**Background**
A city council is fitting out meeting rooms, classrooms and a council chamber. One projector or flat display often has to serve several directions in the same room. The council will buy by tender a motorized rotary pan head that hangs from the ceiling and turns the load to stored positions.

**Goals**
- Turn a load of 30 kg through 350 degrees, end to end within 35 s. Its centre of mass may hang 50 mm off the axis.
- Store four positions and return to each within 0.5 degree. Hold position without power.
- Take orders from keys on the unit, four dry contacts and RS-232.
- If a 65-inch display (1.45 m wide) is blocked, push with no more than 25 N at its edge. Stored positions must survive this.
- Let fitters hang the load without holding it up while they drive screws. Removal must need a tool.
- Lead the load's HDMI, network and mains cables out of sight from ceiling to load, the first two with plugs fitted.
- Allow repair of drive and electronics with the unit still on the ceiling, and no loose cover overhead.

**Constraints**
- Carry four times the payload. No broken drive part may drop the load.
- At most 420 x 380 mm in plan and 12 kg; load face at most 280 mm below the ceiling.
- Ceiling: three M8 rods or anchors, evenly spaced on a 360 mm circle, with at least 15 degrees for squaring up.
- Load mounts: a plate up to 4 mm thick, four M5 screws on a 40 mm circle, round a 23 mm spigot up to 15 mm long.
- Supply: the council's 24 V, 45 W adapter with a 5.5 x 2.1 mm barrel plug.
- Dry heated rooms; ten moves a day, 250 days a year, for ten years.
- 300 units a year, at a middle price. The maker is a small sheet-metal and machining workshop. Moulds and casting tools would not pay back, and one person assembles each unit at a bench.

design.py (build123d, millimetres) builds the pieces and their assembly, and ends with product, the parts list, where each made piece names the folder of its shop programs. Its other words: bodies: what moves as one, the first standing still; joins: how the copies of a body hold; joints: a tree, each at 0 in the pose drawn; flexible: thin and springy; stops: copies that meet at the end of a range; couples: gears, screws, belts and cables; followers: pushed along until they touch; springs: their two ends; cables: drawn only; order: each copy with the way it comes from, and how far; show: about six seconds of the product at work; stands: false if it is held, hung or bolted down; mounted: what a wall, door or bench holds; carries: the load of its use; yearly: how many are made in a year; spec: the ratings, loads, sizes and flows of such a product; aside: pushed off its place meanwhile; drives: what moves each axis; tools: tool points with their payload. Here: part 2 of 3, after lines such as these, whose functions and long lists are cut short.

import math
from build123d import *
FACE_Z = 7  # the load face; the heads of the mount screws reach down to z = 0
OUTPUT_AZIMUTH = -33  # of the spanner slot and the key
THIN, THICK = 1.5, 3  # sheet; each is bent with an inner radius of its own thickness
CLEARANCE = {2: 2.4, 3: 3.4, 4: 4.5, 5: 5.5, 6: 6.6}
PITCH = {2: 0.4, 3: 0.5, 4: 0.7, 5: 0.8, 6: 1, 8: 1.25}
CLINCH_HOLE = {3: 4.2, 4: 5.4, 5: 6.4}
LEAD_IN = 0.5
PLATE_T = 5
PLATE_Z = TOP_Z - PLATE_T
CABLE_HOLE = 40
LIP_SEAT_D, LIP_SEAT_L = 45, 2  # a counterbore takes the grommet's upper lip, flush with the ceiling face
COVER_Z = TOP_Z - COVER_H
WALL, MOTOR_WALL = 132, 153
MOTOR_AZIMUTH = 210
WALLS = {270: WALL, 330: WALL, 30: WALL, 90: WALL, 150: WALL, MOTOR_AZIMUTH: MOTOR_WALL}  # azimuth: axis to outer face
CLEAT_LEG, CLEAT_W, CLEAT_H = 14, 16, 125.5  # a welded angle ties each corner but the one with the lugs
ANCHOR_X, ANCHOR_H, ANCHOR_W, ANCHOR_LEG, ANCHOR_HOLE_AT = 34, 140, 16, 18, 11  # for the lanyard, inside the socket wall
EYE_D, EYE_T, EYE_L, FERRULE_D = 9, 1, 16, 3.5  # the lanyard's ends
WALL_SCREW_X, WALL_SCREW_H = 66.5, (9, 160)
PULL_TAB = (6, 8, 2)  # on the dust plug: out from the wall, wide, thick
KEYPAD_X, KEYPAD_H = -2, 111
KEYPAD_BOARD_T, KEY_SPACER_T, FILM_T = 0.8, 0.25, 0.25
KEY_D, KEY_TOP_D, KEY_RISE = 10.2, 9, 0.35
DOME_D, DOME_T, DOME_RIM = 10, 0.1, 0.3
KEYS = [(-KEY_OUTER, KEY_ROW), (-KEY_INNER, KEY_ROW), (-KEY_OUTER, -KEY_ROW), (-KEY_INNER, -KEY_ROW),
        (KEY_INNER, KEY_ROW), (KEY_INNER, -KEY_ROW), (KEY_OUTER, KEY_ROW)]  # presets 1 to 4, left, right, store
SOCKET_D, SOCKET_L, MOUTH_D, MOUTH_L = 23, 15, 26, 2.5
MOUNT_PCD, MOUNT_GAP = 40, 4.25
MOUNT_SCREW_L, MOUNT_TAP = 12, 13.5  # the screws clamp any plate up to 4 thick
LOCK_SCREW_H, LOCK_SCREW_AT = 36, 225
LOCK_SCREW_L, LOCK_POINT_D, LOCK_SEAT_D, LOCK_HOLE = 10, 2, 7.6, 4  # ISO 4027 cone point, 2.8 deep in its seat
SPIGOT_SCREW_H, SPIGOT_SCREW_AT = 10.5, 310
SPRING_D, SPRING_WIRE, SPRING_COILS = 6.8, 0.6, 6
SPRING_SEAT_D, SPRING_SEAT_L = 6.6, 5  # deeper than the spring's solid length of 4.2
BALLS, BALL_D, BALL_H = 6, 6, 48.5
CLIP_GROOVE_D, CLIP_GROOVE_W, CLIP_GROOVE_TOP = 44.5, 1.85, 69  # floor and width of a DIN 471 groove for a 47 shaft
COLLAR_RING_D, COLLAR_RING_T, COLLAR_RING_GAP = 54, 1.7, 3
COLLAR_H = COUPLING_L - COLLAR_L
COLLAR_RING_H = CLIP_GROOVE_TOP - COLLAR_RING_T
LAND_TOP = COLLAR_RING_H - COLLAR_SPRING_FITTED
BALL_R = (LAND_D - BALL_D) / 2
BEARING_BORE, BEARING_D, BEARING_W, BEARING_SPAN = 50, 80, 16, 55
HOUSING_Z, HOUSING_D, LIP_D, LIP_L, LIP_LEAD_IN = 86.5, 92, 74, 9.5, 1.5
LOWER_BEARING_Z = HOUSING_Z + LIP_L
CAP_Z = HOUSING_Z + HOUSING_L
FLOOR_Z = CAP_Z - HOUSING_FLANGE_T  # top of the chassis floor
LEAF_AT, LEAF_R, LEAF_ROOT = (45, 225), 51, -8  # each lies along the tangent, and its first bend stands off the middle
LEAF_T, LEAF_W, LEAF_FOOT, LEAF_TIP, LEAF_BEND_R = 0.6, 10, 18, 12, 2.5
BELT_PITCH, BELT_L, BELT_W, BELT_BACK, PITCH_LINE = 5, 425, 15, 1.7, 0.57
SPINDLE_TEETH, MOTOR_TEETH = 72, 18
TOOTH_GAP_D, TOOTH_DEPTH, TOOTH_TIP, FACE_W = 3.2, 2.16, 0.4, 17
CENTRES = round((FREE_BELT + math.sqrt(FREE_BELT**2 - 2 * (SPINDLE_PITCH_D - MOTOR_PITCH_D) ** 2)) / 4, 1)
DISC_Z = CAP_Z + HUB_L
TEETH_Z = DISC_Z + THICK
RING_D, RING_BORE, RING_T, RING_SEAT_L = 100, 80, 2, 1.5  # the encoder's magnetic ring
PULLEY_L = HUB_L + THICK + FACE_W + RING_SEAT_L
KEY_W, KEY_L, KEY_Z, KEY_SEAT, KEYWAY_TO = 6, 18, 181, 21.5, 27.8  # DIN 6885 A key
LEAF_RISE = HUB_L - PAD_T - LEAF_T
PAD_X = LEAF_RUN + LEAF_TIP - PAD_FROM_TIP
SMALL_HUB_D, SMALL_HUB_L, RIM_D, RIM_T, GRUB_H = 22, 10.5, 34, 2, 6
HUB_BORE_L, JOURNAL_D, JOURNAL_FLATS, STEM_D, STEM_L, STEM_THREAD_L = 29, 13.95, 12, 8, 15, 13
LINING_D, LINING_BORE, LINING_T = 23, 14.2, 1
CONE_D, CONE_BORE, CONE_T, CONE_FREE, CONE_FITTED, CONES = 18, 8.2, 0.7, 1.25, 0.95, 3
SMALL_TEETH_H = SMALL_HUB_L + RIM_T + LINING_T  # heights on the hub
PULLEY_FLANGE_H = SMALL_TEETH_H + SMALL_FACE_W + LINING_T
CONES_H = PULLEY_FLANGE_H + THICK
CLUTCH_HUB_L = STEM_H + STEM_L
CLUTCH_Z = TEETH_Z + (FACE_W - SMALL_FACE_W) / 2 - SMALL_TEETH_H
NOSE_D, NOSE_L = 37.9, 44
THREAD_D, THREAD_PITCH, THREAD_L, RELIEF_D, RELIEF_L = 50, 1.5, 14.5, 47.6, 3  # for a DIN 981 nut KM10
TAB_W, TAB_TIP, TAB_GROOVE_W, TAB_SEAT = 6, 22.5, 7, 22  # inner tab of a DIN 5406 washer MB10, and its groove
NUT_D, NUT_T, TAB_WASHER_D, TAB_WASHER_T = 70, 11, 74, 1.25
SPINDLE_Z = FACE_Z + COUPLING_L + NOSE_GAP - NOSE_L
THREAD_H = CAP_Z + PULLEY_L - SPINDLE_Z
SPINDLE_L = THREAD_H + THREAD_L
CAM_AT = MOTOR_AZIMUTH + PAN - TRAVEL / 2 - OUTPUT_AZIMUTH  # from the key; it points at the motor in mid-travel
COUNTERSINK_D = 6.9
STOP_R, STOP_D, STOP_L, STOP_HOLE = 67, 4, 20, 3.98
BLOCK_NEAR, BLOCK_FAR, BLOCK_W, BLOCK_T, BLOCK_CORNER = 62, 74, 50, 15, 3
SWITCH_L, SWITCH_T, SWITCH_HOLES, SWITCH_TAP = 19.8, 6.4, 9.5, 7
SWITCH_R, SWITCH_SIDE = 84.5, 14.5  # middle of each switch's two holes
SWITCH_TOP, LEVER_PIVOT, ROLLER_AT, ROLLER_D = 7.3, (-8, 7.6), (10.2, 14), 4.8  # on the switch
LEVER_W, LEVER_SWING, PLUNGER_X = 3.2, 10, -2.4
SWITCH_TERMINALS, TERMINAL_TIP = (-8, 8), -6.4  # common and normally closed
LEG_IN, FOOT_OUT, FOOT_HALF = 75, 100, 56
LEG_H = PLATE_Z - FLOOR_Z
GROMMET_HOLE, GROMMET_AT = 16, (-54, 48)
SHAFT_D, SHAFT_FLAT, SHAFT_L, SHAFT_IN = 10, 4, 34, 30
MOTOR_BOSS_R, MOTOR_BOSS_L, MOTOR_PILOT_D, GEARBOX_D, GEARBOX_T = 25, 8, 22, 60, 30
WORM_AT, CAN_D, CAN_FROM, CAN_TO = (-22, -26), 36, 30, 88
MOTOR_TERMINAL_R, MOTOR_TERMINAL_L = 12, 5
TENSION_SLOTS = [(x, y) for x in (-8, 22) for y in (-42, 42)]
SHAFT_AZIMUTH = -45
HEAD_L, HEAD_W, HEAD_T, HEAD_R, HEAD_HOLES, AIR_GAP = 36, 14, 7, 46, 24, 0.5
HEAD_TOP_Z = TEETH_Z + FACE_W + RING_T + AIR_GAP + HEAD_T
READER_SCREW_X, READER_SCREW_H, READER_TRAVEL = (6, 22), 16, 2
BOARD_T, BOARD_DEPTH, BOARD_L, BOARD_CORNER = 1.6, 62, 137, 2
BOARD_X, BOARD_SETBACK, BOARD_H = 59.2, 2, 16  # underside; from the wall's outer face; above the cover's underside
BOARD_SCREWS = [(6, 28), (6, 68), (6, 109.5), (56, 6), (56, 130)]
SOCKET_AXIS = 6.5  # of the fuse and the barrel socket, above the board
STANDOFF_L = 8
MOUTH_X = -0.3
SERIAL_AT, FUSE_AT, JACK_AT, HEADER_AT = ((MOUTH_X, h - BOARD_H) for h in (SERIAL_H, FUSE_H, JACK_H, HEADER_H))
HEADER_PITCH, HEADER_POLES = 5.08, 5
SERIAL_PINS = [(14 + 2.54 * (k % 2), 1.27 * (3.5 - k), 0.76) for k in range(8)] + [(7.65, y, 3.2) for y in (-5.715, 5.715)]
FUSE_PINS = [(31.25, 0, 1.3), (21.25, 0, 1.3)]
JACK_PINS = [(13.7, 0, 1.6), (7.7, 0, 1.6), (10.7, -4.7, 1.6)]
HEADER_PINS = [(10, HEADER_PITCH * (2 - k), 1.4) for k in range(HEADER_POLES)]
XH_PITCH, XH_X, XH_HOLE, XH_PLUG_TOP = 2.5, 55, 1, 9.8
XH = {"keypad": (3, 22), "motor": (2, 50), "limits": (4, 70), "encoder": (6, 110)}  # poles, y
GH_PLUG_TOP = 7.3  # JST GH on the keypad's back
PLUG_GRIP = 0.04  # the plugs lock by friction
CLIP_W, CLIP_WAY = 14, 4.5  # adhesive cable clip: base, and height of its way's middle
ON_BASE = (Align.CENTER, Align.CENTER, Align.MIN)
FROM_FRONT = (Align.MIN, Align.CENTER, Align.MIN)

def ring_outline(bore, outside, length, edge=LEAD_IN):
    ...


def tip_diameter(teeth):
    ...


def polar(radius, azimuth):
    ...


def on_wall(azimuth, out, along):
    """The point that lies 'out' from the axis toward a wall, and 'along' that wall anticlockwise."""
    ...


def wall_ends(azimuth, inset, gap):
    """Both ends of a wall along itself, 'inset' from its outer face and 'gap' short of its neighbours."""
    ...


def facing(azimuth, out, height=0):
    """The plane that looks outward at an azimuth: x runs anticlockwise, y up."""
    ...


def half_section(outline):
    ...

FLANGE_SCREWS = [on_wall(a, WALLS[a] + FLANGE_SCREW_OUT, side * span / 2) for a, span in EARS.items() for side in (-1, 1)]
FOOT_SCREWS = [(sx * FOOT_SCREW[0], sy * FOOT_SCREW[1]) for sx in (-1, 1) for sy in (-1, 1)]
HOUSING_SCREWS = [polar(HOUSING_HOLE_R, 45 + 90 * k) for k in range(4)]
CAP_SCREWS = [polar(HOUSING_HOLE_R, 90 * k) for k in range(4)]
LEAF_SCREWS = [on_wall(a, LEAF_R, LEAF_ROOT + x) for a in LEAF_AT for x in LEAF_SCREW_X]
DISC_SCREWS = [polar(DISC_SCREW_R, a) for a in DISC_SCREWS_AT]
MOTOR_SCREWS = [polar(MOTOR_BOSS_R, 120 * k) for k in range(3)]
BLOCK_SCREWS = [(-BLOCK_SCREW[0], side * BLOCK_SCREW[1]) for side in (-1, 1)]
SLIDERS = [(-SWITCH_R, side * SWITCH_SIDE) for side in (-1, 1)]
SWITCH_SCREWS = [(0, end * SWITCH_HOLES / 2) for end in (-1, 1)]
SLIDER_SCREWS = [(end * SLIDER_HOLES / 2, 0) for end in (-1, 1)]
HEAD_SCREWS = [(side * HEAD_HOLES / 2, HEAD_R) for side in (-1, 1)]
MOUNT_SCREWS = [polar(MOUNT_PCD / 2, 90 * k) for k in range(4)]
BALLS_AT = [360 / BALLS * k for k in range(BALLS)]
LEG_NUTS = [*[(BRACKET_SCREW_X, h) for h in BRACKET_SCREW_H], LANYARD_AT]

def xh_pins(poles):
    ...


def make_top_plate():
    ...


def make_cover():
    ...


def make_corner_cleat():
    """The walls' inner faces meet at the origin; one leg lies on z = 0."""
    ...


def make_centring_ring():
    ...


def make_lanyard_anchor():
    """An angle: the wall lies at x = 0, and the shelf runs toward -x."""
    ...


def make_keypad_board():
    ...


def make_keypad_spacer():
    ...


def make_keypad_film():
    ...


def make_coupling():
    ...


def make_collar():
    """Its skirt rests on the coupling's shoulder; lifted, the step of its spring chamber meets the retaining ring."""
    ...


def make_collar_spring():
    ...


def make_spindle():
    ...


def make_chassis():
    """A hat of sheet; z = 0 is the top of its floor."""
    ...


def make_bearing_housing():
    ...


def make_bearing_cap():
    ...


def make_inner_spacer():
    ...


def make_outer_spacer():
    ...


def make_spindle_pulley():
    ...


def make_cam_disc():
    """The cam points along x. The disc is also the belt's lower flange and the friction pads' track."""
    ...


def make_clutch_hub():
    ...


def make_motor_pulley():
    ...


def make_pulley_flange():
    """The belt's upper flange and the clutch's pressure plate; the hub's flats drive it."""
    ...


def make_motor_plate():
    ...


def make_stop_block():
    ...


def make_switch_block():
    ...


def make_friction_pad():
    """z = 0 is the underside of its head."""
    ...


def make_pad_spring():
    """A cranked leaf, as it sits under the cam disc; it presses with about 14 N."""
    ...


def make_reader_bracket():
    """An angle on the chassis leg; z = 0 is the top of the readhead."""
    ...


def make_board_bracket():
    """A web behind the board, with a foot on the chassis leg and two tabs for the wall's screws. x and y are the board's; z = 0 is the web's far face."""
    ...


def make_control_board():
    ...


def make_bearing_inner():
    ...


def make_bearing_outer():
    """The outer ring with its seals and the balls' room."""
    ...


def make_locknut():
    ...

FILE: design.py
def make_tab_washer():
    with BuildPart() as washer:
        with BuildSketch():
            Circle(61 / 2)
            with PolarLocations(29, 12, start_angle=360 / 13, angular_range=360 * 12 / 13):
                Rectangle(TAB_WASHER_D / 2 - 29, 5, align=(Align.MIN, Align.CENTER))
            Circle(THREAD_D / 2 + 0.1, mode=Mode.SUBTRACT)
            with Locations((TAB_TIP, 0)):
                Rectangle(NUT_D / 2 - 2.2 - TAB_TIP, TAB_W, align=(Align.MIN, Align.CENTER))
        extrude(amount=TAB_WASHER_T)
        with Locations((NUT_D / 2 - 2.3, 0)):
            Box(TAB_WASHER_T, TAB_W - 0.4, 6, align=FROM_FRONT)  # the tab that is bent up into the nut
    return washer.part


def make_key():
    with BuildPart() as key:
        with BuildSketch(Plane.YZ):
            SlotOverall(KEY_L, KEY_W, rotation=90)
        extrude(amount=KEY_W)
    return key.part


def make_belt():
    # Its teeth are drawn on the free spans only
    large, small = tip_diameter(SPINDLE_TEETH) / 2, tip_diameter(MOTOR_TEETH) / 2
    lean = math.degrees(math.acos((large - small) / CENTRES))
    with BuildPart() as belt:
        with BuildSketch():
            for out, mode in ((BELT_BACK, Mode.ADD), (0, Mode.SUBTRACT)):
                (x0, y0), (x1, y1) = polar(large + out, lean), polar(small + out, lean)
                with BuildLine():
                    ThreePointArc((x0, y0), (-large - out, 0), (x0, -y0))
                    Line((x0, -y0), (CENTRES + x1, -y1))
                    ThreePointArc((CENTRES + x1, -y1), (CENTRES + small + out, 0), (CENTRES + x1, y1))
                    Line((CENTRES + x1, y1), (x0, y0))
                make_face(mode=mode)
            with Locations(*[on_wall(side * lean, large - 0.5, -side * BELT_PITCH * k) for side in (-1, 1) for k in range(4, 14)]):
                Circle(1.5)
        extrude(amount=BELT_W)
    return belt.part


def make_gearmotor():
    """z = 0 is the face of its three bosses."""
    worm = Plane(origin=(WORM_AT[0], 0, WORM_AT[1]), x_dir=(1, 0, 0), z_dir=(0, 1, 0))
    with BuildPart() as motor:
        with BuildSketch(Plane.XY.offset(-MOTOR_BOSS_L)):
            Circle(GEARBOX_D / 2 + 1)
        extrude(amount=-GEARBOX_T)
        fillet(motor.edges().group_by(Axis.Z)[0], 4)
        with BuildSketch():
            with Locations(*MOTOR_SCREWS):
                Circle(5)
        extrude(amount=-MOTOR_BOSS_L)
        with Locations((0, 0, -MOTOR_BOSS_L)):
            Cylinder(MOTOR_PILOT_D / 2, MOTOR_BOSS_L + THICK + 2, align=ON_BASE)
        for d, start, end in ((22, -26, CAN_FROM), (CAN_D - 1, CAN_FROM - 6, CAN_FROM), (CAN_D, CAN_FROM, CAN_TO), (13, CAN_TO, CAN_TO + 3)):
            with BuildSketch(worm.offset(start)):
                Circle(d / 2)
            extrude(amount=end - start)
        with BuildSketch(worm.offset(CAN_TO)):
            with GridLocations(0, 2 * MOTOR_TERMINAL_R, 1, 2):
                Rectangle(4.8, 0.8)
        extrude(amount=MOTOR_TERMINAL_L)
        with Locations((0, 0, THICK + 2)):
            Hole(SHAFT_D / 2 + 0.02, SHAFT_IN + THICK + 2.05)
        with Locations(*MOTOR_SCREWS):
            Hole(5 / 2, 10)  # M5
    return motor.part


def make_gearmotor_shaft():
    with BuildPart() as shaft:
        revolve(half_section([(0, -SHAFT_IN), (SHAFT_D - 0.02, -SHAFT_IN), (SHAFT_D - 0.02, SHAFT_L - LEAD_IN), (SHAFT_D - 1, SHAFT_L), (0, SHAFT_L)]), Axis.Z)
        with Locations((SHAFT_FLAT, 0, 2 * THICK + 2)):
            Box(SHAFT_D, SHAFT_D, SHAFT_L, align=FROM_FRONT, mode=Mode.SUBTRACT)
    return shaft.part


def make_friction_lining():
    with BuildPart() as lining:
        Cylinder(LINING_D / 2, LINING_T, align=ON_BASE)
        Hole(LINING_BORE / 2)
    return lining.part


def make_disc_spring():
    """As it sits, 0.3 flatter than free; its rim is down."""
    with BuildPart() as spring:
        revolve(half_section([(CONE_D, 0), (CONE_D, CONE_T), (CONE_BORE, CONE_FITTED), (CONE_BORE, CONE_FITTED - CONE_T)]), Axis.Z)
    return spring.part


def make_ball():
    with BuildPart() as ball:
        Sphere(BALL_D / 2)
    return ball.part


def make_collar_ring():
    """Two turns of flat wire, drawn as one with the gap between its ends"""
    with BuildPart() as ring:
        Cylinder(COLLAR_RING_D / 2, COLLAR_RING_T, align=ON_BASE)
        Hole(CLIP_GROOVE_D / 2)
        Box(COLLAR_RING_D, COLLAR_RING_GAP, COLLAR_RING_T, align=FROM_FRONT, mode=Mode.SUBTRACT)
    return ring.part


def make_encoder_ring():
    with BuildPart() as ring:
        revolve(half_section(ring_outline(RING_BORE, RING_D, RING_T, 0.4)), Axis.Z)
    return ring.part


def make_readhead():
    """z = 0 is its mounting face; the lead leaves at -x."""
    with BuildPart() as head:
        with BuildSketch():
            RectangleRounded(HEAD_L, HEAD_W, 2)
        extrude(amount=-HEAD_T)
        with BuildSketch(Plane.YZ.offset(-HEAD_L / 2)):
            with Locations((0, -2.6)):
                Circle(2.4)
        extrude(amount=-3)
        with GridLocations(HEAD_HOLES, 0, 2, 1):
            Hole(3 / 2, 5.5)  # M3
    return head.part


def make_limit_switch():
    """A subminiature switch; the origin lies between its two holes."""
    with BuildPart() as switch:
        with BuildSketch():
            with Locations((0, SWITCH_TOP)):
                Rectangle(SWITCH_L, 10.2, align=(Align.CENTER, Align.MAX))
            with Locations(LEVER_PIVOT):
                Circle(1.5)
            with GridLocations(SWITCH_HOLES, 0, 2, 1):
                Circle(CLEARANCE[2] / 2, mode=Mode.SUBTRACT)
        extrude(amount=SWITCH_T / 2, both=True)
        with Locations(LEVER_PIVOT):
            Box(3.2, 3.2, LEVER_W + 0.1, mode=Mode.SUBTRACT)
            Cylinder(0.5, SWITCH_T)
        with Locations((PLUNGER_X, SWITCH_TOP)):
            Box(2.8, 5, LEVER_W + 0.1, mode=Mode.SUBTRACT)
        with Locations(*[(at, TERMINAL_TIP) for at in (*SWITCH_TERMINALS, 0)]):
            Box(0.6, 4, LEVER_W, align=(Align.CENTER, Align.MIN, Align.CENTER))
    return switch.part


def make_switch_lever():
    """The switch's roller lever and plunger. It trips after 1.9 of its 3.1 mm, at the end of the travel; at the dowel it is pressed 2.6."""
    (x0, y0), (x1, y1) = LEVER_PIVOT, ROLLER_AT
    with BuildPart() as lever:
        with BuildSketch():
            Polygon((x0, y0 + 0.6), (x1, y1 - 3.4), (x1 + 0.6, y1), (x1 - 0.6, y1), (x1 - 1.2, y1 - 3.2), (x0, y0 + 1), align=None)
            with Locations((PLUNGER_X, SWITCH_TOP + 0.4)):
                Rectangle(2, 2.8)
            with Locations(ROLLER_AT):
                Circle(ROLLER_D / 2)
            with Locations(LEVER_PIVOT):
                Circle(1.1)
                Circle(0.53, mode=Mode.SUBTRACT)
        extrude(amount=LEVER_W / 2, both=True)
    return lever.part


def make_socket_spring():
    """At its free length; the spigot of the projector mount compresses it."""
    radius, length = (SPRING_D - SPRING_WIRE) / 2, SOCKET_L + SPRING_SEAT_L
    with BuildPart() as spring:
        with BuildLine() as coil:
            Helix((length - SPRING_WIRE) / SPRING_COILS, length - SPRING_WIRE, radius, center=(0, 0, SPRING_WIRE / 2))
        with BuildSketch(Plane(origin=coil.line @ 0, z_dir=coil.line % 0)):
            Circle(SPRING_WIRE / 2)
        sweep(is_frenet=True)
    return spring.part


# ---- Bought pieces: sockets and plugs. Those on the front edge have their mouth at x = 0 and stand on z = 0.
def pin_section(pins):
    with BuildSketch() as section:
        for x, y, hole in pins:
            with Locations((x, y)):
                Circle(hole / 2 - 0.15)
    return section.sketch


PIN_TAIL = 3.2
RJ45_CAVITY = (6.8, 11.8)  # IEC 60603-7
RJ45_AXIS = 5


def make_serial_socket():
    with BuildPart() as socket:
        Box(17.8, 15.3, 11.5, align=FROM_FRONT)
        with Locations((0, 0, RJ45_AXIS - RJ45_CAVITY[0] / 2)):
            Box(13, RJ45_CAVITY[1], RJ45_CAVITY[0], align=FROM_FRONT, mode=Mode.SUBTRACT)
            Box(13, 4, RJ45_CAVITY[0] + 2.2, align=FROM_FRONT, mode=Mode.SUBTRACT)
        extrude(pin_section(SERIAL_PINS), amount=-PIN_TAIL)
    return socket.part


def make_dust_plug():
    with BuildPart() as plug:
        with Locations((-1, 0, 0.3)):
            Box(1, 16.2, 10.8, align=FROM_FRONT)
        with Locations((0, 0, RJ45_AXIS - RJ45_CAVITY[0] / 2)):
            Box(7, RJ45_CAVITY[1] + 0.08, RJ45_CAVITY[0], align=FROM_FRONT)
        # The pull tab
        out, width, thickness = PULL_TAB
        with BuildSketch(Plane.XZ.offset(RJ45_CAVITY[1] / 4)):
            with Locations((0, RJ45_AXIS)):
                RectangleRounded(out + BOARD_SETBACK + MOUTH_X, width, 1, align=(Align.MAX, Align.CENTER))
        extrude(amount=thickness / 2, both=True)
    return plug.part


FUSE_D, FUSE_L, FUSE_FRONT, CAP_THREAD_L = 5.2, 20, 4, 7  # IEC 60127 5 x 20


def make_fuse_holder():
    axis = Plane.YZ.shift_origin((0, 0, SOCKET_AXIS))
    with BuildPart() as holder:
        with Locations((5, 0)):
            Box(26.5, 12, 12.4, align=FROM_FRONT)
        with Locations(axis):
            Cylinder(5, 5, align=ON_BASE)
            Cylinder(8 / 2, CAP_THREAD_L + 1.5, align=ON_BASE, mode=Mode.SUBTRACT)
            Cylinder(FUSE_D / 2 + 0.1, FUSE_FRONT + FUSE_L, align=ON_BASE, mode=Mode.SUBTRACT)
        extrude(pin_section(FUSE_PINS), amount=-PIN_TAIL)
    return holder.part


def make_fuse_cap():
    """Stands like a screw: the head bears on z = 0."""
    head_d, head_t = 12.5, 3.5
    with BuildPart() as cap:
        revolve(half_section([(FUSE_D + 0.2, -CAP_THREAD_L), (8, -CAP_THREAD_L), (8, 0), (head_d, 0), (head_d, head_t - 0.3), (head_d - 0.6, head_t),
                              (0, head_t), (0, -FUSE_FRONT), (FUSE_D + 0.2, -FUSE_FRONT)]), Axis.Z)
        with Locations((0, 0, head_t)):
            Box(1, 4.5, 3, mode=Mode.SUBTRACT)
    return cap.part


def make_fuse():
    with BuildPart() as fuse:
        revolve(half_section([(0, 0), (FUSE_D, 0), (FUSE_D, 5), (4.6, 5), (4.6, FUSE_L - 5), (FUSE_D, FUSE_L - 5), (FUSE_D, FUSE_L), (0, FUSE_L)]), Axis.Z)
    return fuse.part


def make_power_socket():
    """For a 5.5 x 2.1 barrel plug."""
    with BuildPart() as socket:
        Box(3.5, 9, 11, align=FROM_FRONT)
        Box(14.4, 9, SOCKET_AXIS, align=FROM_FRONT)
        with Locations(Plane.YZ.shift_origin((0, 0, SOCKET_AXIS))):
            Cylinder(4, 13.5, align=ON_BASE)
            Cylinder(6.3 / 2, 10, align=ON_BASE, mode=Mode.SUBTRACT)
            with Locations((0, 0, 1)):
                Cylinder(2 / 2, 9, align=ON_BASE)
        with Locations(JACK_PINS[2][:2]):
            Box(2, 1.4, 4, align=ON_BASE)
        extrude(pin_section(JACK_PINS), amount=-PIN_TAIL)
    return socket.part


def make_contact_header():
    """Five poles at 5.08 for a pluggable terminal block."""
    width = HEADER_PITCH * HEADER_POLES
    with BuildPart() as header:
        Box(12, width + 2, 8.6, align=FROM_FRONT)
        with BuildSketch(Plane.YZ):
            with Locations((0, 3.9)):
                Rectangle(width, 5)
            with Locations((0, 5.2)), GridLocations(HEADER_PITCH, 0, HEADER_POLES, 1):
                Circle(2.3)
        extrude(amount=8, mode=Mode.SUBTRACT)
        with BuildSketch(Plane.YZ.offset(1)):
            with Locations((0, 4)), GridLocations(HEADER_PITCH, 0, HEADER_POLES, 1):
                Rectangle(1, 1)
        extrude(amount=7)
        extrude(pin_section(HEADER_PINS), amount=-PIN_TAIL)
    return header.part


def plug_section(depth, width, height):
    """A plug's outline, with the rib that keys it."""
    with BuildSketch(Plane.XY.offset(height)) as section:
        Rectangle(depth, width)
        with Locations((-depth / 2, 0)):
            Rectangle(1, 1.2)
    return section.sketch


def make_xh_socket(poles):
    with BuildPart() as socket:
        Box(5.8, XH_PITCH * (poles + 1), 7, align=ON_BASE)
        extrude(plug_section(4.1 - PLUG_GRIP, XH_PITCH * poles + 0.7 - PLUG_GRIP, 2), amount=5, mode=Mode.SUBTRACT)
        extrude(pin_section([(0, y, XH_HOLE) for y in xh_pins(poles)]), amount=-PIN_TAIL)
    return socket.part


def make_xh_plug(poles):
    with BuildPart() as plug:
        extrude(plug_section(4.1, XH_PITCH * poles + 0.7, 2), amount=XH_PLUG_TOP - 2)
        with Locations((0, 0, XH_PLUG_TOP - 1)):
            Box(4.1, XH_PITCH * (poles + 1) - 0.2, 1, align=ON_BASE)
    return plug.part


def make_gh_socket():
    with BuildPart() as socket:
        Box(4.25, 7, 4.2, align=ON_BASE)
        extrude(plug_section(2.4 - PLUG_GRIP, 5 - PLUG_GRIP, 1), amount=4, mode=Mode.SUBTRACT)
    return socket.part


def make_gh_plug():
    with BuildPart() as plug:
        extrude(plug_section(2.4, 5, 1), amount=GH_PLUG_TOP - 1)
    return plug.part


def make_key_dome():
    """Its crown touches the film's key, and its rim rests dry on the board's gold ring."""
    height, rim = KEY_SPACER_T + KEY_RISE, DOME_D / 2
    with BuildPart() as dome:
        with BuildSketch(Plane.XZ):
            with BuildLine():
                TangentArc((0, height - DOME_T), (rim - DOME_RIM, 0), tangent=(1, 0))
                Polyline((rim - DOME_RIM, 0), (rim, 0), (rim, DOME_T))
                Line((0, height - DOME_T), (0, height))
                TangentArc((0, height), (rim, DOME_T), tangent=(1, 0))
            make_face()
        revolve(axis=Axis.Z)
    return dome.part


def make_grommet():
    """Its groove takes the chassis sheet, from z = 0 up."""
    bore, lip = GROMMET_HOLE - 4, GROMMET_HOLE + 4
    with BuildPart() as grommet:
        revolve(half_section([(bore + 1, -2), (GROMMET_HOLE - 1, -2), (GROMMET_HOLE + 1.6, 0), (GROMMET_HOLE, 0), (GROMMET_HOLE, THICK), (lip, THICK), (lip - 2, THICK + 2),
                              (bore + 1, THICK + 2), (bore, THICK), (bore, 0)]), Axis.Z)
    return grommet.part


def make_cable_sleeve():
    """Snapped into the top plate from above: its groove takes the web under the counterbore, from z = 0 up."""
    bore, lip, web = CABLE_HOLE - 6, CABLE_HOLE + 4, PLATE_T - LIP_SEAT_L
    with BuildPart() as sleeve:
        revolve(half_section([(bore + 2, -2), (CABLE_HOLE - 1, -2), (CABLE_HOLE + 1.6, 0), (CABLE_HOLE, 0), (CABLE_HOLE, web), (lip, web), (lip - 2, PLATE_T),
                              (bore + 2, PLATE_T), (bore, PLATE_T - 1), (bore, -1)]), Axis.Z)
    return sleeve.part


def make_lanyard_eye():
    """The wire leaves its ferrule along x."""
    with BuildPart() as eye:
        with BuildSketch():
            Circle(EYE_D / 2)
            Rectangle(EYE_L - 1, FERRULE_D - 1, align=(Align.MIN, Align.CENTER))
            Circle(CLEARANCE[4] / 2, mode=Mode.SUBTRACT)
        extrude(amount=EYE_T)
        with BuildSketch(Plane.YZ.offset(EYE_L / 2)):
            with Locations((0, FERRULE_D / 2 + 0.2)):
                Circle(FERRULE_D / 2)
        extrude(amount=EYE_L / 2)
    return eye.part


def make_cable_clip():
    """The cables pass along x."""
    with BuildPart() as clip:
        with BuildSketch():
            RectangleRounded(CLIP_W, CLIP_W, 2)
        extrude(amount=1.2)
        with BuildSketch(Plane.YZ):
            with Locations((0, CLIP_WAY)):
                RectangleRounded(11, 2 * CLIP_WAY - 0.6, 2.5)
                RectangleRounded(9, 2 * CLIP_WAY - 2.6, 1.5, mode=Mode.SUBTRACT)
        extrude(amount=2.5, both=True)
    return clip.part


# ---- Bought pieces: fasteners
def shank(d, length):
    return [(0, -length), (0.8 * d, -length), (d, 0.1 * d - length), (d, 0)]


def hex_section(across, height):
    with BuildSketch(Plane.XY.offset(height)) as section:
        RegularPolygon(across / 2, 6, major_radius=False)
    return section.sketch


def domed_section(d, length, head_d, rim, top_d, head_t):
    with BuildSketch(Plane.XZ) as section:
        with BuildLine():
            Polyline((top_d / 2, head_t), (0, head_t), *[(w / 2, h) for w, h in shank(d, length)], (head_d / 2, 0), (head_d / 2, rim))
            RadiusArc((head_d / 2, rim), (top_d / 2, head_t), -0.45 * head_d)
        make_face()
    return section.sketch


def make_cap_screw(d, length):
    head_d, key = {2: (3.8, 1.5), 3: (5.5, 2.5), 5: (8.5, 4), 6: (10, 5)}[d]
    with BuildPart() as screw:
        revolve(half_section(shank(d, length) + [(head_d, 0), (head_d, 0.9 * d), (0.9 * head_d, d), (0, d)]), Axis.Z)
        extrude(hex_section(key, d), amount=-0.55 * d, mode=Mode.SUBTRACT)
    return screw.part


def make_button_screw(d, length):
    with BuildPart() as screw:
        revolve(domed_section(d, length, 1.9 * d, 0.08 * d, 0.78 * d, 0.55 * d), Axis.Z)
        extrude(hex_section({4: 2.5, 5: 3}[d], 0.55 * d), amount=-0.33 * d, mode=Mode.SUBTRACT)
    return screw.part


def make_pan_screw(d, length):
    head_d, head_t = {3: (5.6, 2.4), 4: (8, 3.1)}[d]
    with BuildPart() as screw:
        revolve(domed_section(d, length, head_d, 0.45 * head_t, 0.6 * head_d, head_t), Axis.Z)
        with BuildSketch(Plane.XY.offset(head_t)):
            Rectangle(d, 0.22 * d)
            Rectangle(0.22 * d, d)
        extrude(amount=-0.6 * head_t, mode=Mode.SUBTRACT)
    return screw.part


def make_countersunk_screw(d, length):
    with BuildPart() as screw:
        revolve(half_section(shank(d, length)[:-1] + [(d, -0.62 * d), (2.24 * d, 0), (0, 0)]), Axis.Z)
        extrude(hex_section(2, 0), amount=-1.2, mode=Mode.SUBTRACT)
    return screw.part


def make_set_screw(d, length):
    with BuildPart() as screw:
        revolve(half_section(shank(d, length) + [(0, 0)]), Axis.Z)
        extrude(hex_section(d / 2, 0), amount=-0.39 * length, mode=Mode.SUBTRACT)
    return screw.part


def make_cone_screw(d, length):
    with BuildPart() as screw:
        revolve(half_section([(0, -length), (LOCK_POINT_D, -length), (d, (d - LOCK_POINT_D) / 2 - length), (d, 0), (0, 0)]), Axis.Z)
        extrude(hex_section(d / 2, 0), amount=-0.39 * length, mode=Mode.SUBTRACT)
    return screw.part


def make_clutch_nut():
    across, hexagon, height = 13, 6.8, 9.2
    with BuildPart() as nut:
        extrude(hex_section(across, 0), amount=height)
        revolve(half_section([(STEM_D, 0), (across, 0), (across + 2.1, 0.8), (across + 2.1, hexagon - 0.8), (across, hexagon), (12.2, hexagon),
                              (10.4, height), (STEM_D, height)]), Axis.Z, mode=Mode.INTERSECT)
    return nut.part


def make_clinch_nut(d):
    body = {4: 7.9, 5: 8.7}[d]
    with BuildPart() as nut:
        revolve(half_section([(d, -0.9), (CLINCH_HOLE[d], -0.9), (CLINCH_HOLE[d], 0), (body, 0), (body, 2), (d, 2)]), Axis.Z)
    return nut.part


def make_standoff():
    with BuildPart() as standoff:
        Cylinder(CLINCH_HOLE[3] / 2, STANDOFF_L, align=ON_BASE)
        Hole(3 / 2)
    return standoff.part


def make_dowel(d, length):
    with BuildPart() as dowel:
        Cylinder(d / 2, length, align=ON_BASE)
        chamfer(dowel.edges().filter_by(GeomType.CIRCLE), 0.1 * d)
    return dowel.part


# ---- Where the groups stand
DOWN = Rot(180, 0, 0)
OUTPUT = Rot(0, 0, OUTPUT_AZIMUTH)
COUPLING = OUTPUT * Pos(0, 0, FACE_Z)
CAM = OUTPUT * Rot(0, 0, CAM_AT) * Pos(0, 0, DISC_Z)
CHASSIS = Rot(0, 0, MOTOR_AZIMUTH)
FLOOR = CHASSIS * Pos(0, 0, FLOOR_Z)
MOTOR = FLOOR * Pos(CENTRES, 0)
SHAFT = MOTOR * Rot(0, 0, SHAFT_AZIMUTH)
CLUTCH = SHAFT * Pos(0, 0, CLUTCH_Z - FLOOR_Z)
CONE_PLACES = [CLUTCH * Pos(0, 0, CONES_H + CONE_FITTED * (k + k % 2)) * Rot(180 * (k % 2), 0, 0) for k in range(CONES)]
LEAVES = [CHASSIS * Location((*on_wall(a, LEAF_R, LEAF_ROOT), CAP_Z), a + 90) for a in LEAF_AT]
READER = CHASSIS * Pos(0, 0, HEAD_TOP_Z)
SWITCHES = [FLOOR * Plane(origin=(-SWITCH_R, side * SWITCH_SIDE, BLOCK_T + SWITCH_T / 2), x_dir=(0, -side, 0), z_dir=(0, 0, side)).location for side in (-1, 1)]
FRONT = facing(270, WALL, COVER_Z).location
CORNERS = [Plane(origin=(*on_wall(a, out - THIN, wall_ends(a, THIN, 0)[1]), COVER_Z + CLEAT_H), x_dir=(*polar(1, a - 90), 0), z_dir=(*polar(-1, a), 0)).location
           for a, out in WALLS.items() if a != 270]
ANCHOR = Pos(ANCHOR_X, THIN - WALL, COVER_Z + ANCHOR_H) * Rot(0, 0, -90)
KEYPAD = FRONT * Pos(KEYPAD_X, KEYPAD_H)
BOARD = Plane.YZ.location * Pos(BOARD_SETBACK - WALL, COVER_Z + BOARD_H, BOARD_X)
BOARD_TOP = BOARD * Pos(0, 0, BOARD_T)
FUSE_AXIS = BOARD_TOP * Pos(*FUSE_AT, SOCKET_AXIS)
PLUGS = {name: BOARD_TOP * Pos(XH_X, y) for name, (poles, y) in XH.items()}
KEYPAD_PLUG = KEYPAD * Rot(0, 0, 90) * DOWN
GROMMET, *LEG_SEATS = (FLOOR * Pos(x, LEG_IN, h) * Rot(-90, 0, 0) for x, h in (GROMMET_AT, *LEG_NUTS))
EYES = [LEG_SEATS[-1] * Pos(0, 0, THICK) * Rot(0, 0, 90), ANCHOR * Pos(-ANCHOR_HOLE_AT, 0, THIN) * Rot(0, 0, -90)]
CLIPS = {"limits": FLOOR * Pos(-88, 52) * Rot(0, 0, 60),
         "motor": FLOOR * Pos(0, 62, -THICK) * Rot(0, 0, 180) * DOWN,
         "bracket": BOARD * Pos(42, XH["keypad"][1], -STANDOFF_L) * DOWN,
         "wall": FRONT * Pos(28, KEYPAD_H, -THIN) * DOWN}

if __name__ == "__main__":
    bearing_inner, bearing_outer = make_bearing_inner(), make_bearing_outer()
    bearing_heights = [LOWER_BEARING_Z, LOWER_BEARING_Z + BEARING_SPAN]
    pan_m4, pan_m3, cap_m2, cap_m3 = make_pan_screw(4, 6), make_pan_screw(3, 6), make_cap_screw(2, 12), make_cap_screw(3, 6)
    motor_screw, block_screw = make_cap_screw(5, 10), make_cap_screw(5, 12)
    foot_screw, housing_screw = make_cap_screw(5, 8), make_cap_screw(6, 12)
    cap_screw, reader_screw = make_button_screw(4, 10), make_button_screw(4, 8)
    tension_screw, mount_screw = make_button_screw(5, 10), make_button_screw(5, MOUNT_SCREW_L)
    disc_screw, grub_screw = make_countersunk_screw(3, 10), make_set_screw(4, 6)
    clinch_m4, clinch_m5, standoff = make_clinch_nut(4), make_clinch_nut(5), make_standoff()
    pad, pad_spring, dome, clip = make_friction_pad(), make_pad_spring(), make_key_dome(), make_cable_clip()
    leaf_screw, lining, cone, ball, eye = make_pan_screw(3, 8), make_friction_lining(), make_disc_spring(), make_ball(), make_lanyard_eye()
    switch, lever, switch_block, cleat = make_limit_switch(), make_switch_lever(), make_switch_block(), make_corner_cleat()
    assembly = Compound(children=[
        Pos(0, 0, PLATE_Z) * make_top_plate(),  # Top plate-1
        Pos(0, 0, PLATE_Z) * make_cable_sleeve(),  # Cable sleeve-1
        Pos(0, 0, COVER_Z) * make_cover(),  # Cover-1
        *[place * cleat for place in CORNERS],  # Corner cleat
        Pos(0, 0, COVER_Z + THIN) * make_centring_ring(),  # Centring ring-1
        ANCHOR * make_lanyard_anchor(),  # Lanyard anchor-1
        *[place * eye for place in EYES],  # Lanyard eye

        *[place * Pos(0, 0, EYE_T) * pan_m4 for place in EYES],  # Lanyard screw
        *[Pos(x, y, PLATE_Z - THIN) * DOWN * pan_m4 for x, y in FLANGE_SCREWS],  # Cover screw
        *[FRONT * Pos(WALL_SCREW_X, h) * Rot(0, 0, 45) * pan_m4 for h in WALL_SCREW_H],  # Cover screw
        KEYPAD * make_keypad_board(),  # Keypad board-1
        KEYPAD * Pos(0, 0, KEYPAD_BOARD_T) * make_keypad_spacer(),  # Keypad spacer-1
        KEYPAD * Pos(0, 0, KEYPAD_BOARD_T + KEY_SPACER_T) * make_keypad_film(),  # Keypad film-1
        *[KEYPAD * Pos(x, y, KEYPAD_BOARD_T) * dome for x, y in KEYS],  # Key dome
        KEYPAD_PLUG * make_gh_socket(),  # Keypad tail socket-1
        KEYPAD_PLUG * make_gh_plug(),  # Keypad tail plug-1
        FLOOR * make_chassis(),  # Chassis-1
        *[FLOOR * Pos(x, y, LEG_H - THICK) * DOWN * foot_screw for x, y in FOOT_SCREWS],  # Chassis screw
        *[MOTOR * Pos(x, y, -THICK) * DOWN * clinch_m5 for x, y in TENSION_SLOTS],  # Chassis nut
        GROMMET * make_grommet(),  # Grommet-1
        *[place * clip for place in CLIPS.values()],  # Cable clip
        CHASSIS * Pos(0, 0, HOUSING_Z) * make_bearing_housing(),  # Bearing housing-1
        *[FLOOR * Pos(x, y, -THICK) * DOWN * housing_screw for x, y in HOUSING_SCREWS],  # Housing screw
        *[Pos(0, 0, z) * bearing_outer for z in bearing_heights],  # Bearing outer ring
        *[Pos(0, 0, z) * bearing_inner for z in bearing_heights],  # Bearing inner ring
        Pos(0, 0, LOWER_BEARING_Z + BEARING_W) * make_outer_spacer(),  # Outer spacer-1
        Pos(0, 0, LOWER_BEARING_Z + BEARING_W) * make_inner_spacer(),  # Inner spacer-1
        CHASSIS * Pos(0, 0, CAP_Z) * make_bearing_cap(),  # Bearing cap-1
        *[CHASSIS * Pos(x, y, CAP_Z + THICK) * cap_screw for x, y in CAP_SCREWS],  # Cap screw
        *[place * pad_spring for place in LEAVES],  # Pad spring
        *[place * Pos(PAD_X, 0, LEAF_RISE + LEAF_T) * pad for place in LEAVES],  # Friction pad
        *[CHASSIS * Pos(x, y, CAP_Z + LEAF_T) * leaf_screw for x, y in LEAF_SCREWS],  # Leaf screw
        OUTPUT * Pos(0, 0, SPINDLE_Z) * make_spindle(),  # Spindle-1
        OUTPUT * Pos(KEY_SEAT, 0, KEY_Z) * make_key(),  # Parallel key-1
        OUTPUT * Pos(0, 0, CAP_Z) * make_spindle_pulley(),  # Spindle pulley-1
        CAM * make_cam_disc(),  # Cam disc-1
        *[CAM * Pos(x, y, (COUNTERSINK_D - 2.24 * 3) / 2) * DOWN * disc_screw for x, y in DISC_SCREWS],  # Disc screw
        OUTPUT * Pos(0, 0, CAP_Z + PULLEY_L) * make_tab_washer(),  # Tab washer-1
        OUTPUT * Pos(0, 0, CAP_Z + PULLEY_L + TAB_WASHER_T) * make_locknut(),  # Locknut-1
        Pos(0, 0, TEETH_Z + FACE_W) * make_encoder_ring(),  # Encoder ring-1
        READER * make_reader_bracket(),  # Reader bracket-1
        READER * Pos(0, HEAD_R) * make_readhead(),  # Encoder readhead-1
        *[READER * Pos(x, y, THIN) * cap_m3 for x, y in HEAD_SCREWS],  # Readhead screw
        *[READER * Pos(x, LEG_IN - THIN, READER_SCREW_H) * Rot(90, 0, 0) * clinch_m4 for x in READER_SCREW_X],  # Bracket nut
        *[READER * Pos(x, LEG_IN + THICK, READER_SCREW_H) * Rot(-90, 0, 0) * reader_screw for x in READER_SCREW_X],  # Reader screw
        FLOOR * make_stop_block(),  # Stop block-1
        FLOOR * Pos(-STOP_R, 0) * make_dowel(STOP_D, STOP_L),  # Stop dowel-1
        *[FLOOR * Pos(x, y, -THICK) * DOWN * block_screw for x, y in BLOCK_SCREWS],  # Block screw
        *[FLOOR * Pos(at) * switch_block for at in SLIDERS],  # Switch block
        *[FLOOR * Pos(at) * Pos(x, y, -THICK) * DOWN * cap_screw for at in SLIDERS for x, y in SLIDER_SCREWS],  # Setting screw
        *[place * switch for place in SWITCHES],  # Limit switch
        *[place * lever for place in SWITCHES],  # Switch lever
        *[FLOOR * Pos(at) * Pos(x, y, BLOCK_T + SWITCH_T) * cap_m2 for at in SLIDERS for x, y in SWITCH_SCREWS],  # Switch screw
        MOTOR * make_motor_plate(),  # Motor plate-1
        *[MOTOR * Pos(x, y, THICK) * tension_screw for x, y in TENSION_SLOTS],  # Tension screw
        MOTOR * make_gearmotor(),  # Gearmotor-1
        SHAFT * make_gearmotor_shaft(),  # Gearmotor shaft-1
        *[MOTOR * Pos(x, y, THICK) * motor_screw for x, y in MOTOR_SCREWS],  # Motor screw
        CLUTCH * make_clutch_hub(),  # Clutch hub-1
        *[CLUTCH * facing(a, out + 6, GRUB_H).location * grub_screw for a, out in ((0, SHAFT_FLAT), (90, SHAFT_D / 2 - 0.01))],  # Pulley set screw
        *[CLUTCH * Pos(0, 0, h - LINING_T) * lining for h in (SMALL_TEETH_H, PULLEY_FLANGE_H)],  # Friction lining
        CLUTCH * Pos(0, 0, SMALL_TEETH_H) * make_motor_pulley(),  # Motor pulley-1
        CLUTCH * Pos(0, 0, PULLEY_FLANGE_H) * make_pulley_flange(),  # Pulley flange-1
        *[place * cone for place in CONE_PLACES],  # Disc spring
        CLUTCH * Pos(0, 0, CONES_H + CONES * CONE_FITTED) * make_clutch_nut(),  # Clutch nut-1
        CHASSIS * Pos(0, 0, TEETH_Z + (FACE_W - BELT_W) / 2) * make_belt(),  # Belt-1
        BOARD * Pos(0, 0, -STANDOFF_L) * make_board_bracket(),  # Board bracket-1
        *[FRONT * Pos(WALL_SCREW_X, h, -2 * THIN) * DOWN * clinch_m4 for h in WALL_SCREW_H],  # Bracket nut
        *[place * DOWN * clinch_m4 for place in LEG_SEATS],  # Bracket nut
        ANCHOR * Pos(-ANCHOR_HOLE_AT, 0) * DOWN * clinch_m4,  # Bracket nut
        *[place * Pos(0, 0, THICK + THIN) * reader_screw for place in LEG_SEATS[:2]],  # Bracket screw
        *[BOARD * Pos(x, y, -STANDOFF_L) * standoff for x, y in BOARD_SCREWS],  # Standoff
        BOARD * make_control_board(),  # Control board-1
        *[BOARD_TOP * Pos(x, y) * pan_m3 for x, y in BOARD_SCREWS],  # Board screw
        BOARD_TOP * Pos(*SERIAL_AT) * make_serial_socket(),  # Serial socket-1
        BOARD_TOP * Pos(*SERIAL_AT) * make_dust_plug(),  # Dust plug-1
        BOARD_TOP * Pos(*FUSE_AT) * make_fuse_holder(),  # Fuse holder-1
        FUSE_AXIS * Pos(FUSE_FRONT, 0) * Rot(0, 90, 0) * make_fuse(),  # Fuse-1
        FUSE_AXIS * Rot(0, -90, 0) * make_fuse_cap(),  # Fuse cap-1
        BOARD_TOP * Pos(*JACK_AT) * make_power_socket(),  # Power socket-1
        BOARD_TOP * Pos(*HEADER_AT) * make_contact_header(),  # Contact header-1
        PLUGS["keypad"] * make_xh_socket(XH["keypad"][0]),  # Keypad socket-1
        PLUGS["keypad"] * make_xh_plug(XH["keypad"][0]),  # Keypad plug-1
        PLUGS["motor"] * make_xh_socket(XH["motor"][0]),  # Motor socket-1
        PLUGS["motor"] * make_xh_plug(XH["motor"][0]),  # Motor plug-1
        PLUGS["limits"] * make_xh_socket(XH["limits"][0]),  # Limits socket-1
        PLUGS["limits"] * make_xh_plug(XH["limits"][0]),  # Limits plug-1
        PLUGS["encoder"] * make_xh_socket(XH["encoder"][0]),  # Encoder socket-1
        PLUGS["encoder"] * make_xh_plug(XH["encoder"][0]),  # Encoder plug-1
        COUPLING * make_coupling(),  # Coupling-1
        *[COUPLING * Pos(*polar(BALL_R, a), BALL_H) * ball for a in BALLS_AT],  # Lock ball
        COUPLING * Pos(0, 0, COLLAR_H) * make_collar(),  # Collar-1
        COUPLING * Pos(0, 0, LAND_TOP) * make_collar_spring(),  # Collar spring-1
        COUPLING * Pos(0, 0, COLLAR_RING_H) * make_collar_ring(),  # Collar ring-1
        COUPLING * facing(LOCK_SCREW_AT, (NOSE_D - LOCK_SEAT_D + LOCK_POINT_D) / 2 + LOCK_SCREW_L, LOCK_SCREW_H).location * make_cone_screw(8, LOCK_SCREW_L),  # Coupling set screw-1
        COUPLING * facing(SPIGOT_SCREW_AT, SOCKET_D / 2 + 10, SPIGOT_SCREW_H).location * make_set_screw(8, 10),  # Spigot set screw-1
        COUPLING * make_socket_spring(),  # Socket spring-1
        *[COUPLING * Pos(x, y, -MOUNT_GAP) * DOWN * mount_screw for x, y in MOUNT_SCREWS],  # Mount screw
    ])


def copies(name, count, first=1):
    return [f"{name}-{k}" for k in range(first, first + count)]


def point(place, *at):
    return [round(v, 2) for v in (place * Pos(*at)).position]


def way(place, *along):
    return [round(v, 4) for v in (place * Pos(*along)).position - place.position]


def put(names, direction=None, travel=20):
    names = [names] if isinstance(names, str) else names
    return {"put": names, "from": direction, "travel": travel} if direction else {"put": names}


def thread(male, d, pitch, start, end):
    return {"male": male, "d": d, "pitch": pitch, "from": list(start), "to": list(end)}


def via(place, at, along):
    return ["frame", point(place, *at), way(place, *along)]


WORLD = Location()
ABOVE, BELOW, IN_FRONT, BEHIND, RIGHT, LEFT = [0, 0, 1], [0, 0, -1], [0, -1, 0], [0, 1, 0], [1, 0, 0], [-1, 0, 0]
GREY = "#6e6e6c paint"
GEARMOTOR = "DC motor 24 V 20 W with self-locking worm gear 400:1, 8 rpm, 3 N m"
MICROSWITCH = "subminiature microswitch with roller lever, 30 V DC 3 A"
BEARING = "ball bearing 6010-2RS, 50 x 80 x 16"


def into_plug(name, pin=0):
    """The last point of a lead that ends in a plug on the control board."""
    return via(PLUGS[name], (0, pin, XH_PLUG_TOP), (0, 0, -1))


def motor_wire(side):
    """From a motor terminal through the clip under the floor, and round the board's back edge."""
    return [via(MOTOR, (WORM_AT[0] - 2.4, CAN_TO + MOTOR_TERMINAL_L - 2, WORM_AT[1] + side * MOTOR_TERMINAL_R), (-1, 0, 0)),
            via(FLOOR, (44, 87, WORM_AT[1] + side * 7), (-1, -0.5, 0)),
            via(FLOOR, (26, 72, -16 + side * 1.5), (-0.8, -0.6, 0.4)),
            via(CLIPS["motor"], (-8, side * 1.2, CLIP_WAY), (1, 0, 0)),
            via(CLIPS["motor"], (8, side * 1.2, CLIP_WAY), (1, 0, 0)),
            via(WORLD, (68, -42 - side * 1.2, 147), (1, 0, 0)),
            via(WORLD, (88 - side * 1.2, -60, 148 + side), (0, -1, 0.1)),
            into_plug("motor", side * XH_PITCH / 2)]


def limit_wire(k):
    """From a switch terminal through the clip and the grommet, and down to the board."""
    place, terminal = SWITCHES[k // 2], SWITCH_TERMINALS[k % 2 if k < 2 else 1 - k % 2]
    lane = 2 * k - 3
    return [via(place, (terminal, TERMINAL_TIP, 0), (0, -1, 0)),
            via(FLOOR, (-103 + lane, 13 * k - 8, 16), (0, 1, -0.1)),
            via(CLIPS["limits"], (-7, -lane, CLIP_WAY), (1, 0, 0)),
            via(CLIPS["limits"], (5, -lane, CLIP_WAY), (1, 0, 0)),
            via(FLOOR, (-72, 58 - lane, 28), (0.4, -0.2, 1)),
            via(GROMMET, (lane, 2, -5), (0, 0, 1)),
            via(GROMMET, (lane, 2, 7), (0, 0, 1)),
            via(WORLD, (97 - 0.9 * lane, -57 - lane / 2, 188), (0, -0.4, -1)),
            via(WORLD, (89, -72, 172 + lane), (-0.8, -0.5, -0.4)),
            into_plug("limits", xh_pins(4)[k])]


ENCODER_LEAD = [via(READER, (-HEAD_L / 2 - 3, HEAD_R, -2.6), (-1, 0, 0)),
                via(GROMMET, (0, -2.5, -10), (0, 0, 1)),
                via(GROMMET, (0, -2.5, 7), (0, 0, 1)),
                via(WORLD, (94, -62, 209), (-0.1, -1, 0)),
                into_plug("encoder")]


def keypad_wire(k):
    """The only lead between cover and chassis. Its free loop outreaches the lanyard, and it is plugged in the open with the cover hanging below."""
    return [via(KEYPAD_PLUG, (0, -1.25 * k, GH_PLUG_TOP), (0, 0, 1)),
            via(WORLD, (8, -117 + 0.6 * k, 195 + k), (1, 0, 0)),
            via(CLIPS["wall"], (-6, -1.3 * k, CLIP_WAY), (1, 0, 0)),
            via(CLIPS["wall"], (5, -1.3 * k, CLIP_WAY), (1, 0, 0)),
            via(WORLD, (43 + 1.3 * k, -125, 180), (0, 0, -1)),
            via(WORLD, (40 + 1.3 * k, -123, 112), (-0.2, 0, -1)),
            via(WORLD, (22, -120, 91 - 1.3 * k), (-1, 0.2, 0)),
            via(WORLD, (5 - 1.3 * k, -103, 91), (0, 1, 0)),
            via(WORLD, (22, -96, 98 + 1.3 * k), (1, -0.5, 0.6)),
            via(WORLD, (39, -104, 115 + 1.3 * k), (1, 0, 0.8)),
            via(CLIPS["bracket"], (-5, -1.3 * k, CLIP_WAY), (1, 0, 0)),
            via(CLIPS["bracket"], (16, -1.3 * k, CLIP_WAY), (1, 0, 0)),
            via(WORLD, (64, -58, 122 + 1.3 * k), (1, 0, 0)),
            via(WORLD, (82, -67, 122 + 2 * k), (0, -1, 0)),
            into_plug("keypad", XH_PITCH * k)]


# 150 of wire rope between the eyes: the unscrewed cover hangs on it, 225 lower and clear of the spindle's nose
LANYARD = [via(EYES[0], (EYE_L, 0, FERRULE_D / 2 + 0.2), (1, 0, 0)),
           via(WORLD, (23, -90, 139), (0, -0.7, -1)),
           via(WORLD, (20, -104, 132), (-0.3, -1, 0.2)),
           via(WORLD, (10, -111, 175), (-0.1, 0, 1)),
           via(WORLD, (7, -112, 212), (0, -0.1, 1)),
           via(EYES[1], (EYE_L, 0, FERRULE_D / 2 + 0.2), (-1, 0, 0))]


product = {
    "name": "Ceiling rotator, 350 degrees, 30 kg",
    "yearly": 300,
    "pieces": {
        "Top plate": {"folder": "top_plate", "material": "mild steel S235", "finish": GREY},
        "Cover": {"folder": "cover", "material": "aluminium 5052-H32", "finish": GREY},
        "Corner cleat": {"folder": "corner_cleat", "material": "aluminium 5052-H32", "finish": GREY},
        "Centring ring": {"folder": "centring_ring", "material": "aluminium 5052-H32", "finish": GREY},
        "Lanyard anchor": {"folder": "lanyard_anchor", "material": "aluminium 5052-H32", "finish": GREY},
        "Keypad board": {"folder": "keypad_board", "material": "FR4", "finish": "white plastic"},
        "Keypad spacer": {"folder": "keypad_spacer", "material": "PET", "finish": "white plastic"},
        "Keypad film": {"folder": "keypad_film", "material": "PET", "finish": "#dededa plastic"},
        "Chassis": {"folder": "chassis", "material": "structural steel S355", "finish": "zinc steel"},
        "Bearing housing": {"folder": "bearing_housing", "material": "aluminium 6061-T6", "finish": "aluminium"},
        "Bearing cap": {"folder": "bearing_cap", "material": "mild steel S235", "finish": "zinc steel"},
        "Inner spacer": {"folder": "inner_spacer", "material": "mild steel S235", "finish": "blackened steel"},
        "Outer spacer": {"folder": "outer_spacer", "material": "aluminium 6061-T6", "finish": "aluminium"},
        "Spindle": {"folder": "spindle", "material": "structural steel S355", "finish": "zinc steel",
                    "threads": [thread(True, THREAD_D, THREAD_PITCH, (0, 0, SPINDLE_L), (0, 0, THREAD_H))]},
        "Spindle pulley": {"folder": "spindle_pulley", "material": "aluminium 6061-T6", "finish": "aluminium"},
        "Cam disc": {"folder": "cam_disc", "material": "structural steel S355", "finish": "zinc steel"},
        "Friction pad": {"folder": "friction_pad", "material": "acetal (POM)", "finish": "black plastic"},
        "Pad spring": {"folder": "pad_spring", "material": "stainless spring steel 301", "finish": "steel", "flexible": True},
        "Motor plate": {"folder": "motor_plate", "material": "mild steel S235", "finish": "zinc steel"},
        "Motor pulley": {"folder": "motor_pulley", "material": "aluminium 6061-T6", "finish": "aluminium"},
        "Clutch hub": {"folder": "clutch_hub", "material": "free-cutting steel 11SMnPb30", "finish": "blackened steel",
                       "threads": [thread(True, STEM_D, PITCH[STEM_D], (0, 0, CLUTCH_HUB_L), (0, 0, CLUTCH_HUB_L - STEM_THREAD_L))]},
        "Pulley flange": {"folder": "pulley_flange", "material": "mild steel S235", "finish": "blackened steel"},
        "Stop block": {"folder": "stop_block", "material": "aluminium 6061-T6", "finish": "aluminium"},
        "Switch block": {"folder": "switch_block", "material": "aluminium 6061-T6", "finish": "aluminium"},
        "Reader bracket": {"folder": "reader_bracket", "material": "galvanised steel DX51D", "finish": "zinc steel"},
        "Board bracket": {"folder": "board_bracket", "material": "galvanised steel DX51D", "finish": "zinc steel"},
        "Control board": {"folder": "control_board", "material": "FR4", "finish": "green plastic"},
        "Coupling": {"folder": "coupling", "material": "aluminium 6061-T6", "finish": "aluminium"},
        "Collar": {"folder": "collar", "material": "steel C45", "finish": "#0c0d0e paint"},
        "Collar spring": {"folder": "collar_spring", "material": "spring steel", "finish": "steel"},
        "Gearmotor": {"bought": GEARMOTOR, "material": "zinc", "finish": "steel", "grams": 520,
                      "threads": [thread(False, 5, PITCH[5], (x, y, 0), (x, y, -10)) for x, y in MOTOR_SCREWS]},
        "Gearmotor shaft": {"bought": GEARMOTOR, "material": "steel C45", "finish": "steel", "grams": 40},
        "Belt": {"bought": "toothed belt HTD 425-5M-15, glass cord", "material": "rubber CR", "finish": "black rubber", "grams": 25},
        "Friction lining": {"bought": "friction lining 23 x 14.2 x 1 for a slip hub, dry", "material": "phenolic laminate", "finish": "#6b5a45 plastic", "grams": 0.5},
        "Disc spring": {"bought": f"disc spring {CONE_D} x {CONE_BORE} x {CONE_T}, {CONE_FREE} high when free, 476 N at {CONE_FITTED}", "material": "spring steel",
                        "finish": "blackened steel", "grams": 1.1},
        "Clutch nut": {"bought": "ISO7040 M8"},
        "Bearing outer ring": {"bought": BEARING, "material": "bearing steel 100Cr6", "finish": "steel", "grams": 175},
        "Bearing inner ring": {"bought": BEARING, "material": "bearing steel 100Cr6", "finish": "steel", "grams": 85},
        "Locknut": {"bought": "locknut DIN 981 KM10, M50 x 1.5", "material": "steel C45", "finish": "blackened steel", "grams": 140,
                    "threads": [thread(False, THREAD_D, THREAD_PITCH, (0, 0, 0), (0, 0, NUT_T))]},
        "Tab washer": {"bought": "tab washer DIN 5406 MB10", "material": "steel DC01", "finish": "steel", "grams": 16},
        "Parallel key": {"bought": "parallel key DIN 6885 A 6 x 6 x 18", "material": "steel C45", "finish": "steel", "grams": 5},
        "Encoder ring": {"bought": "magnetic code ring 100 x 80 x 2, absolute", "material": "stainless steel 430", "finish": "blackened steel", "grams": 35},
        "Encoder readhead": {"bought": "absolute encoder readhead, 14 bit, SPI, 5 V 0.6 W, with lead and M3 inserts", "material": "PBT-GF30", "finish": "black plastic", "grams": 10,
                             "threads": [thread(False, 3, PITCH[3], (x, 0, 0), (x, 0, -5.5)) for x, y in HEAD_SCREWS]},
        "Limit switch": {"bought": MICROSWITCH, "material": "PBT-GF30", "finish": "black plastic", "grams": 1.6},
        "Switch lever": {"bought": MICROSWITCH, "material": "stainless steel 304", "finish": "steel", "grams": 0.4},
        "Key dome": {"bought": "snap dome 10 mm, 24 V 50 mA", "material": "stainless spring steel 301", "finish": "steel", "grams": 0.06},  # drawn at rest; its middle snaps down 0.5
        "Serial socket": {"bought": "RJ45 board socket, unshielded", "material": "PBT-GF30", "finish": "black plastic", "grams": 3},
        "Dust plug": {"bought": "RJ45 dust plug with pull tab", "material": "TPE", "finish": "black plastic", "grams": 0.8},
        "Fuse holder": {"bought": "board fuse holder 5 x 20, horizontal, 250 V 10 A", "material": "PBT-GF30", "finish": "black plastic", "grams": 5,
                        "threads": [thread(False, 8, 1, (0, 0, SOCKET_AXIS), (CAP_THREAD_L + 1.5, 0, SOCKET_AXIS))]},
        "Fuse cap": {"bought": "slotted screw cap for a 5 x 20 fuse holder", "material": "PBT-GF30", "finish": "black plastic", "grams": 1,
                     "threads": [thread(True, 8, 1, (0, 0, 0), (0, 0, -CAP_THREAD_L))]},
        "Fuse": {"bought": "fuse 5 x 20, T 1 A 250 V", "material": "glass", "finish": "clear", "grams": 1},
        "Power socket": {"bought": "barrel board socket 5.5 x 2.1, 24 V 2.5 A", "material": "PBT-GF30", "finish": "black plastic", "grams": 2},
        "Contact header": {"bought": "terminal header 5 poles, 5.08 mm, horizontal", "material": "PA6", "finish": "#1f9e46 plastic", "grams": 2},
        "Keypad tail socket": {"bought": "JST GH socket 3 poles", "material": "PA6", "finish": "white plastic", "grams": 0.2},
        "Keypad tail plug": {"bought": "JST GH plug 3 poles", "material": "PBT-GF30", "finish": "white plastic", "grams": 0.1},
        **{f"{name.capitalize()} {kind}": {"bought": f"JST XH {kind} {poles} poles, 3 A", "material": "PA6", "finish": "white plastic", "grams": 0.2 * poles}
           for name, (poles, y) in XH.items() for kind in ("socket", "plug")},
        "Grommet": {"bought": "grommet for a 16 mm hole in 3 mm sheet", "material": "rubber EPDM", "finish": "black rubber", "grams": 1.5},
        "Cable sleeve": {"bought": "grommet for a 40 mm hole in 3 mm sheet", "material": "rubber EPDM", "finish": "black rubber", "grams": 4},
        "Cable clip": {"bought": "adhesive cable clip 14 x 14", "material": "PA6", "finish": "black plastic", "grams": 0.5},
        "Socket spring": {"bought": "compression spring 0.6 x 6.8 x 20", "material": "spring steel", "finish": "blackened steel", "grams": 0.3},
        "Lock ball": {"bought": "BALL 6"},
        "Collar ring": {"bought": "spiral retaining ring for a 47 shaft, 1.7 thick", "material": "spring steel", "finish": "steel", "grams": 8, "flexible": True},
        "Lanyard eye": {"bought": "crimped eye for M4, on a lanyard of 1.5 wire rope", "material": "stainless steel 304", "finish": "steel", "grams": 1},
        "Stop dowel": {"bought": "hardened dowel pin ISO 8734, 4 m6 x 20", "material": "bearing steel 100Cr6", "finish": "steel", "grams": 2},
        "Cover screw": {"bought": "ISO7045 M4x6", "finish": "steel"},
        "Board screw": {"bought": "ISO7045 M3x6"},
        "Lanyard screw": {"bought": "ISO7045 M4x6"},
        "Leaf screw": {"bought": "ISO7045 M3x8"},
        "Bracket screw": {"bought": "ISO7380 M4x8"},
        "Chassis screw": {"bought": "ISO4762 M5x8"},  # with a locking patch
        "Housing screw": {"bought": "ISO4762 M6x12"},  # with a locking patch
        "Block screw": {"bought": "ISO4762 M5x12"},
        "Motor screw": {"bought": "ISO4762 M5x10"},  # with a locking patch
        "Readhead screw": {"bought": "ISO4762 M3x6"},
        "Switch screw": {"bought": "ISO4762 M2x12"},
        "Cap screw": {"bought": "ISO7380 M4x10"},
        "Setting screw": {"bought": "ISO7380 M4x10"},
        "Reader screw": {"bought": "ISO7380 M4x8"},
        "Tension screw": {"bought": "ISO7380 M5x10"},  # with a locking patch
        "Mount screw": {"bought": "ISO7380 M5x12", "finish": "blackened steel"},  # a locking patch holds them until they clamp the mount's plate
        "Disc screw": {"bought": "ISO10642 M3x10"},  # with a locking patch
        "Pulley set screw": {"bought": "ISO4026 M4x6"},  # cup point, with a locking patch
        "Coupling set screw": {"bought": "set screw ISO 4027 M8 x 10, cone point, with a locking patch", "material": "alloy steel 42CrMo4", "finish": "zinc steel", "grams": 2.7,
                               "threads": [thread(True, 8, PITCH[8], (0, 0, 0), (0, 0, (8 - LOCK_POINT_D) / 2 - LOCK_SCREW_L))]},
        "Spigot set screw": {"bought": "ISO4026 M8x10", "finish": "zinc steel"},  # a locking patch holds it until it bears on the mount's spigot
        "Chassis nut": {"bought": "CLINCH M5"},
        "Bracket nut": {"bought": "CLINCH M4"},
        "Standoff": {"bought": "STANDOFF M3x8"},
    },
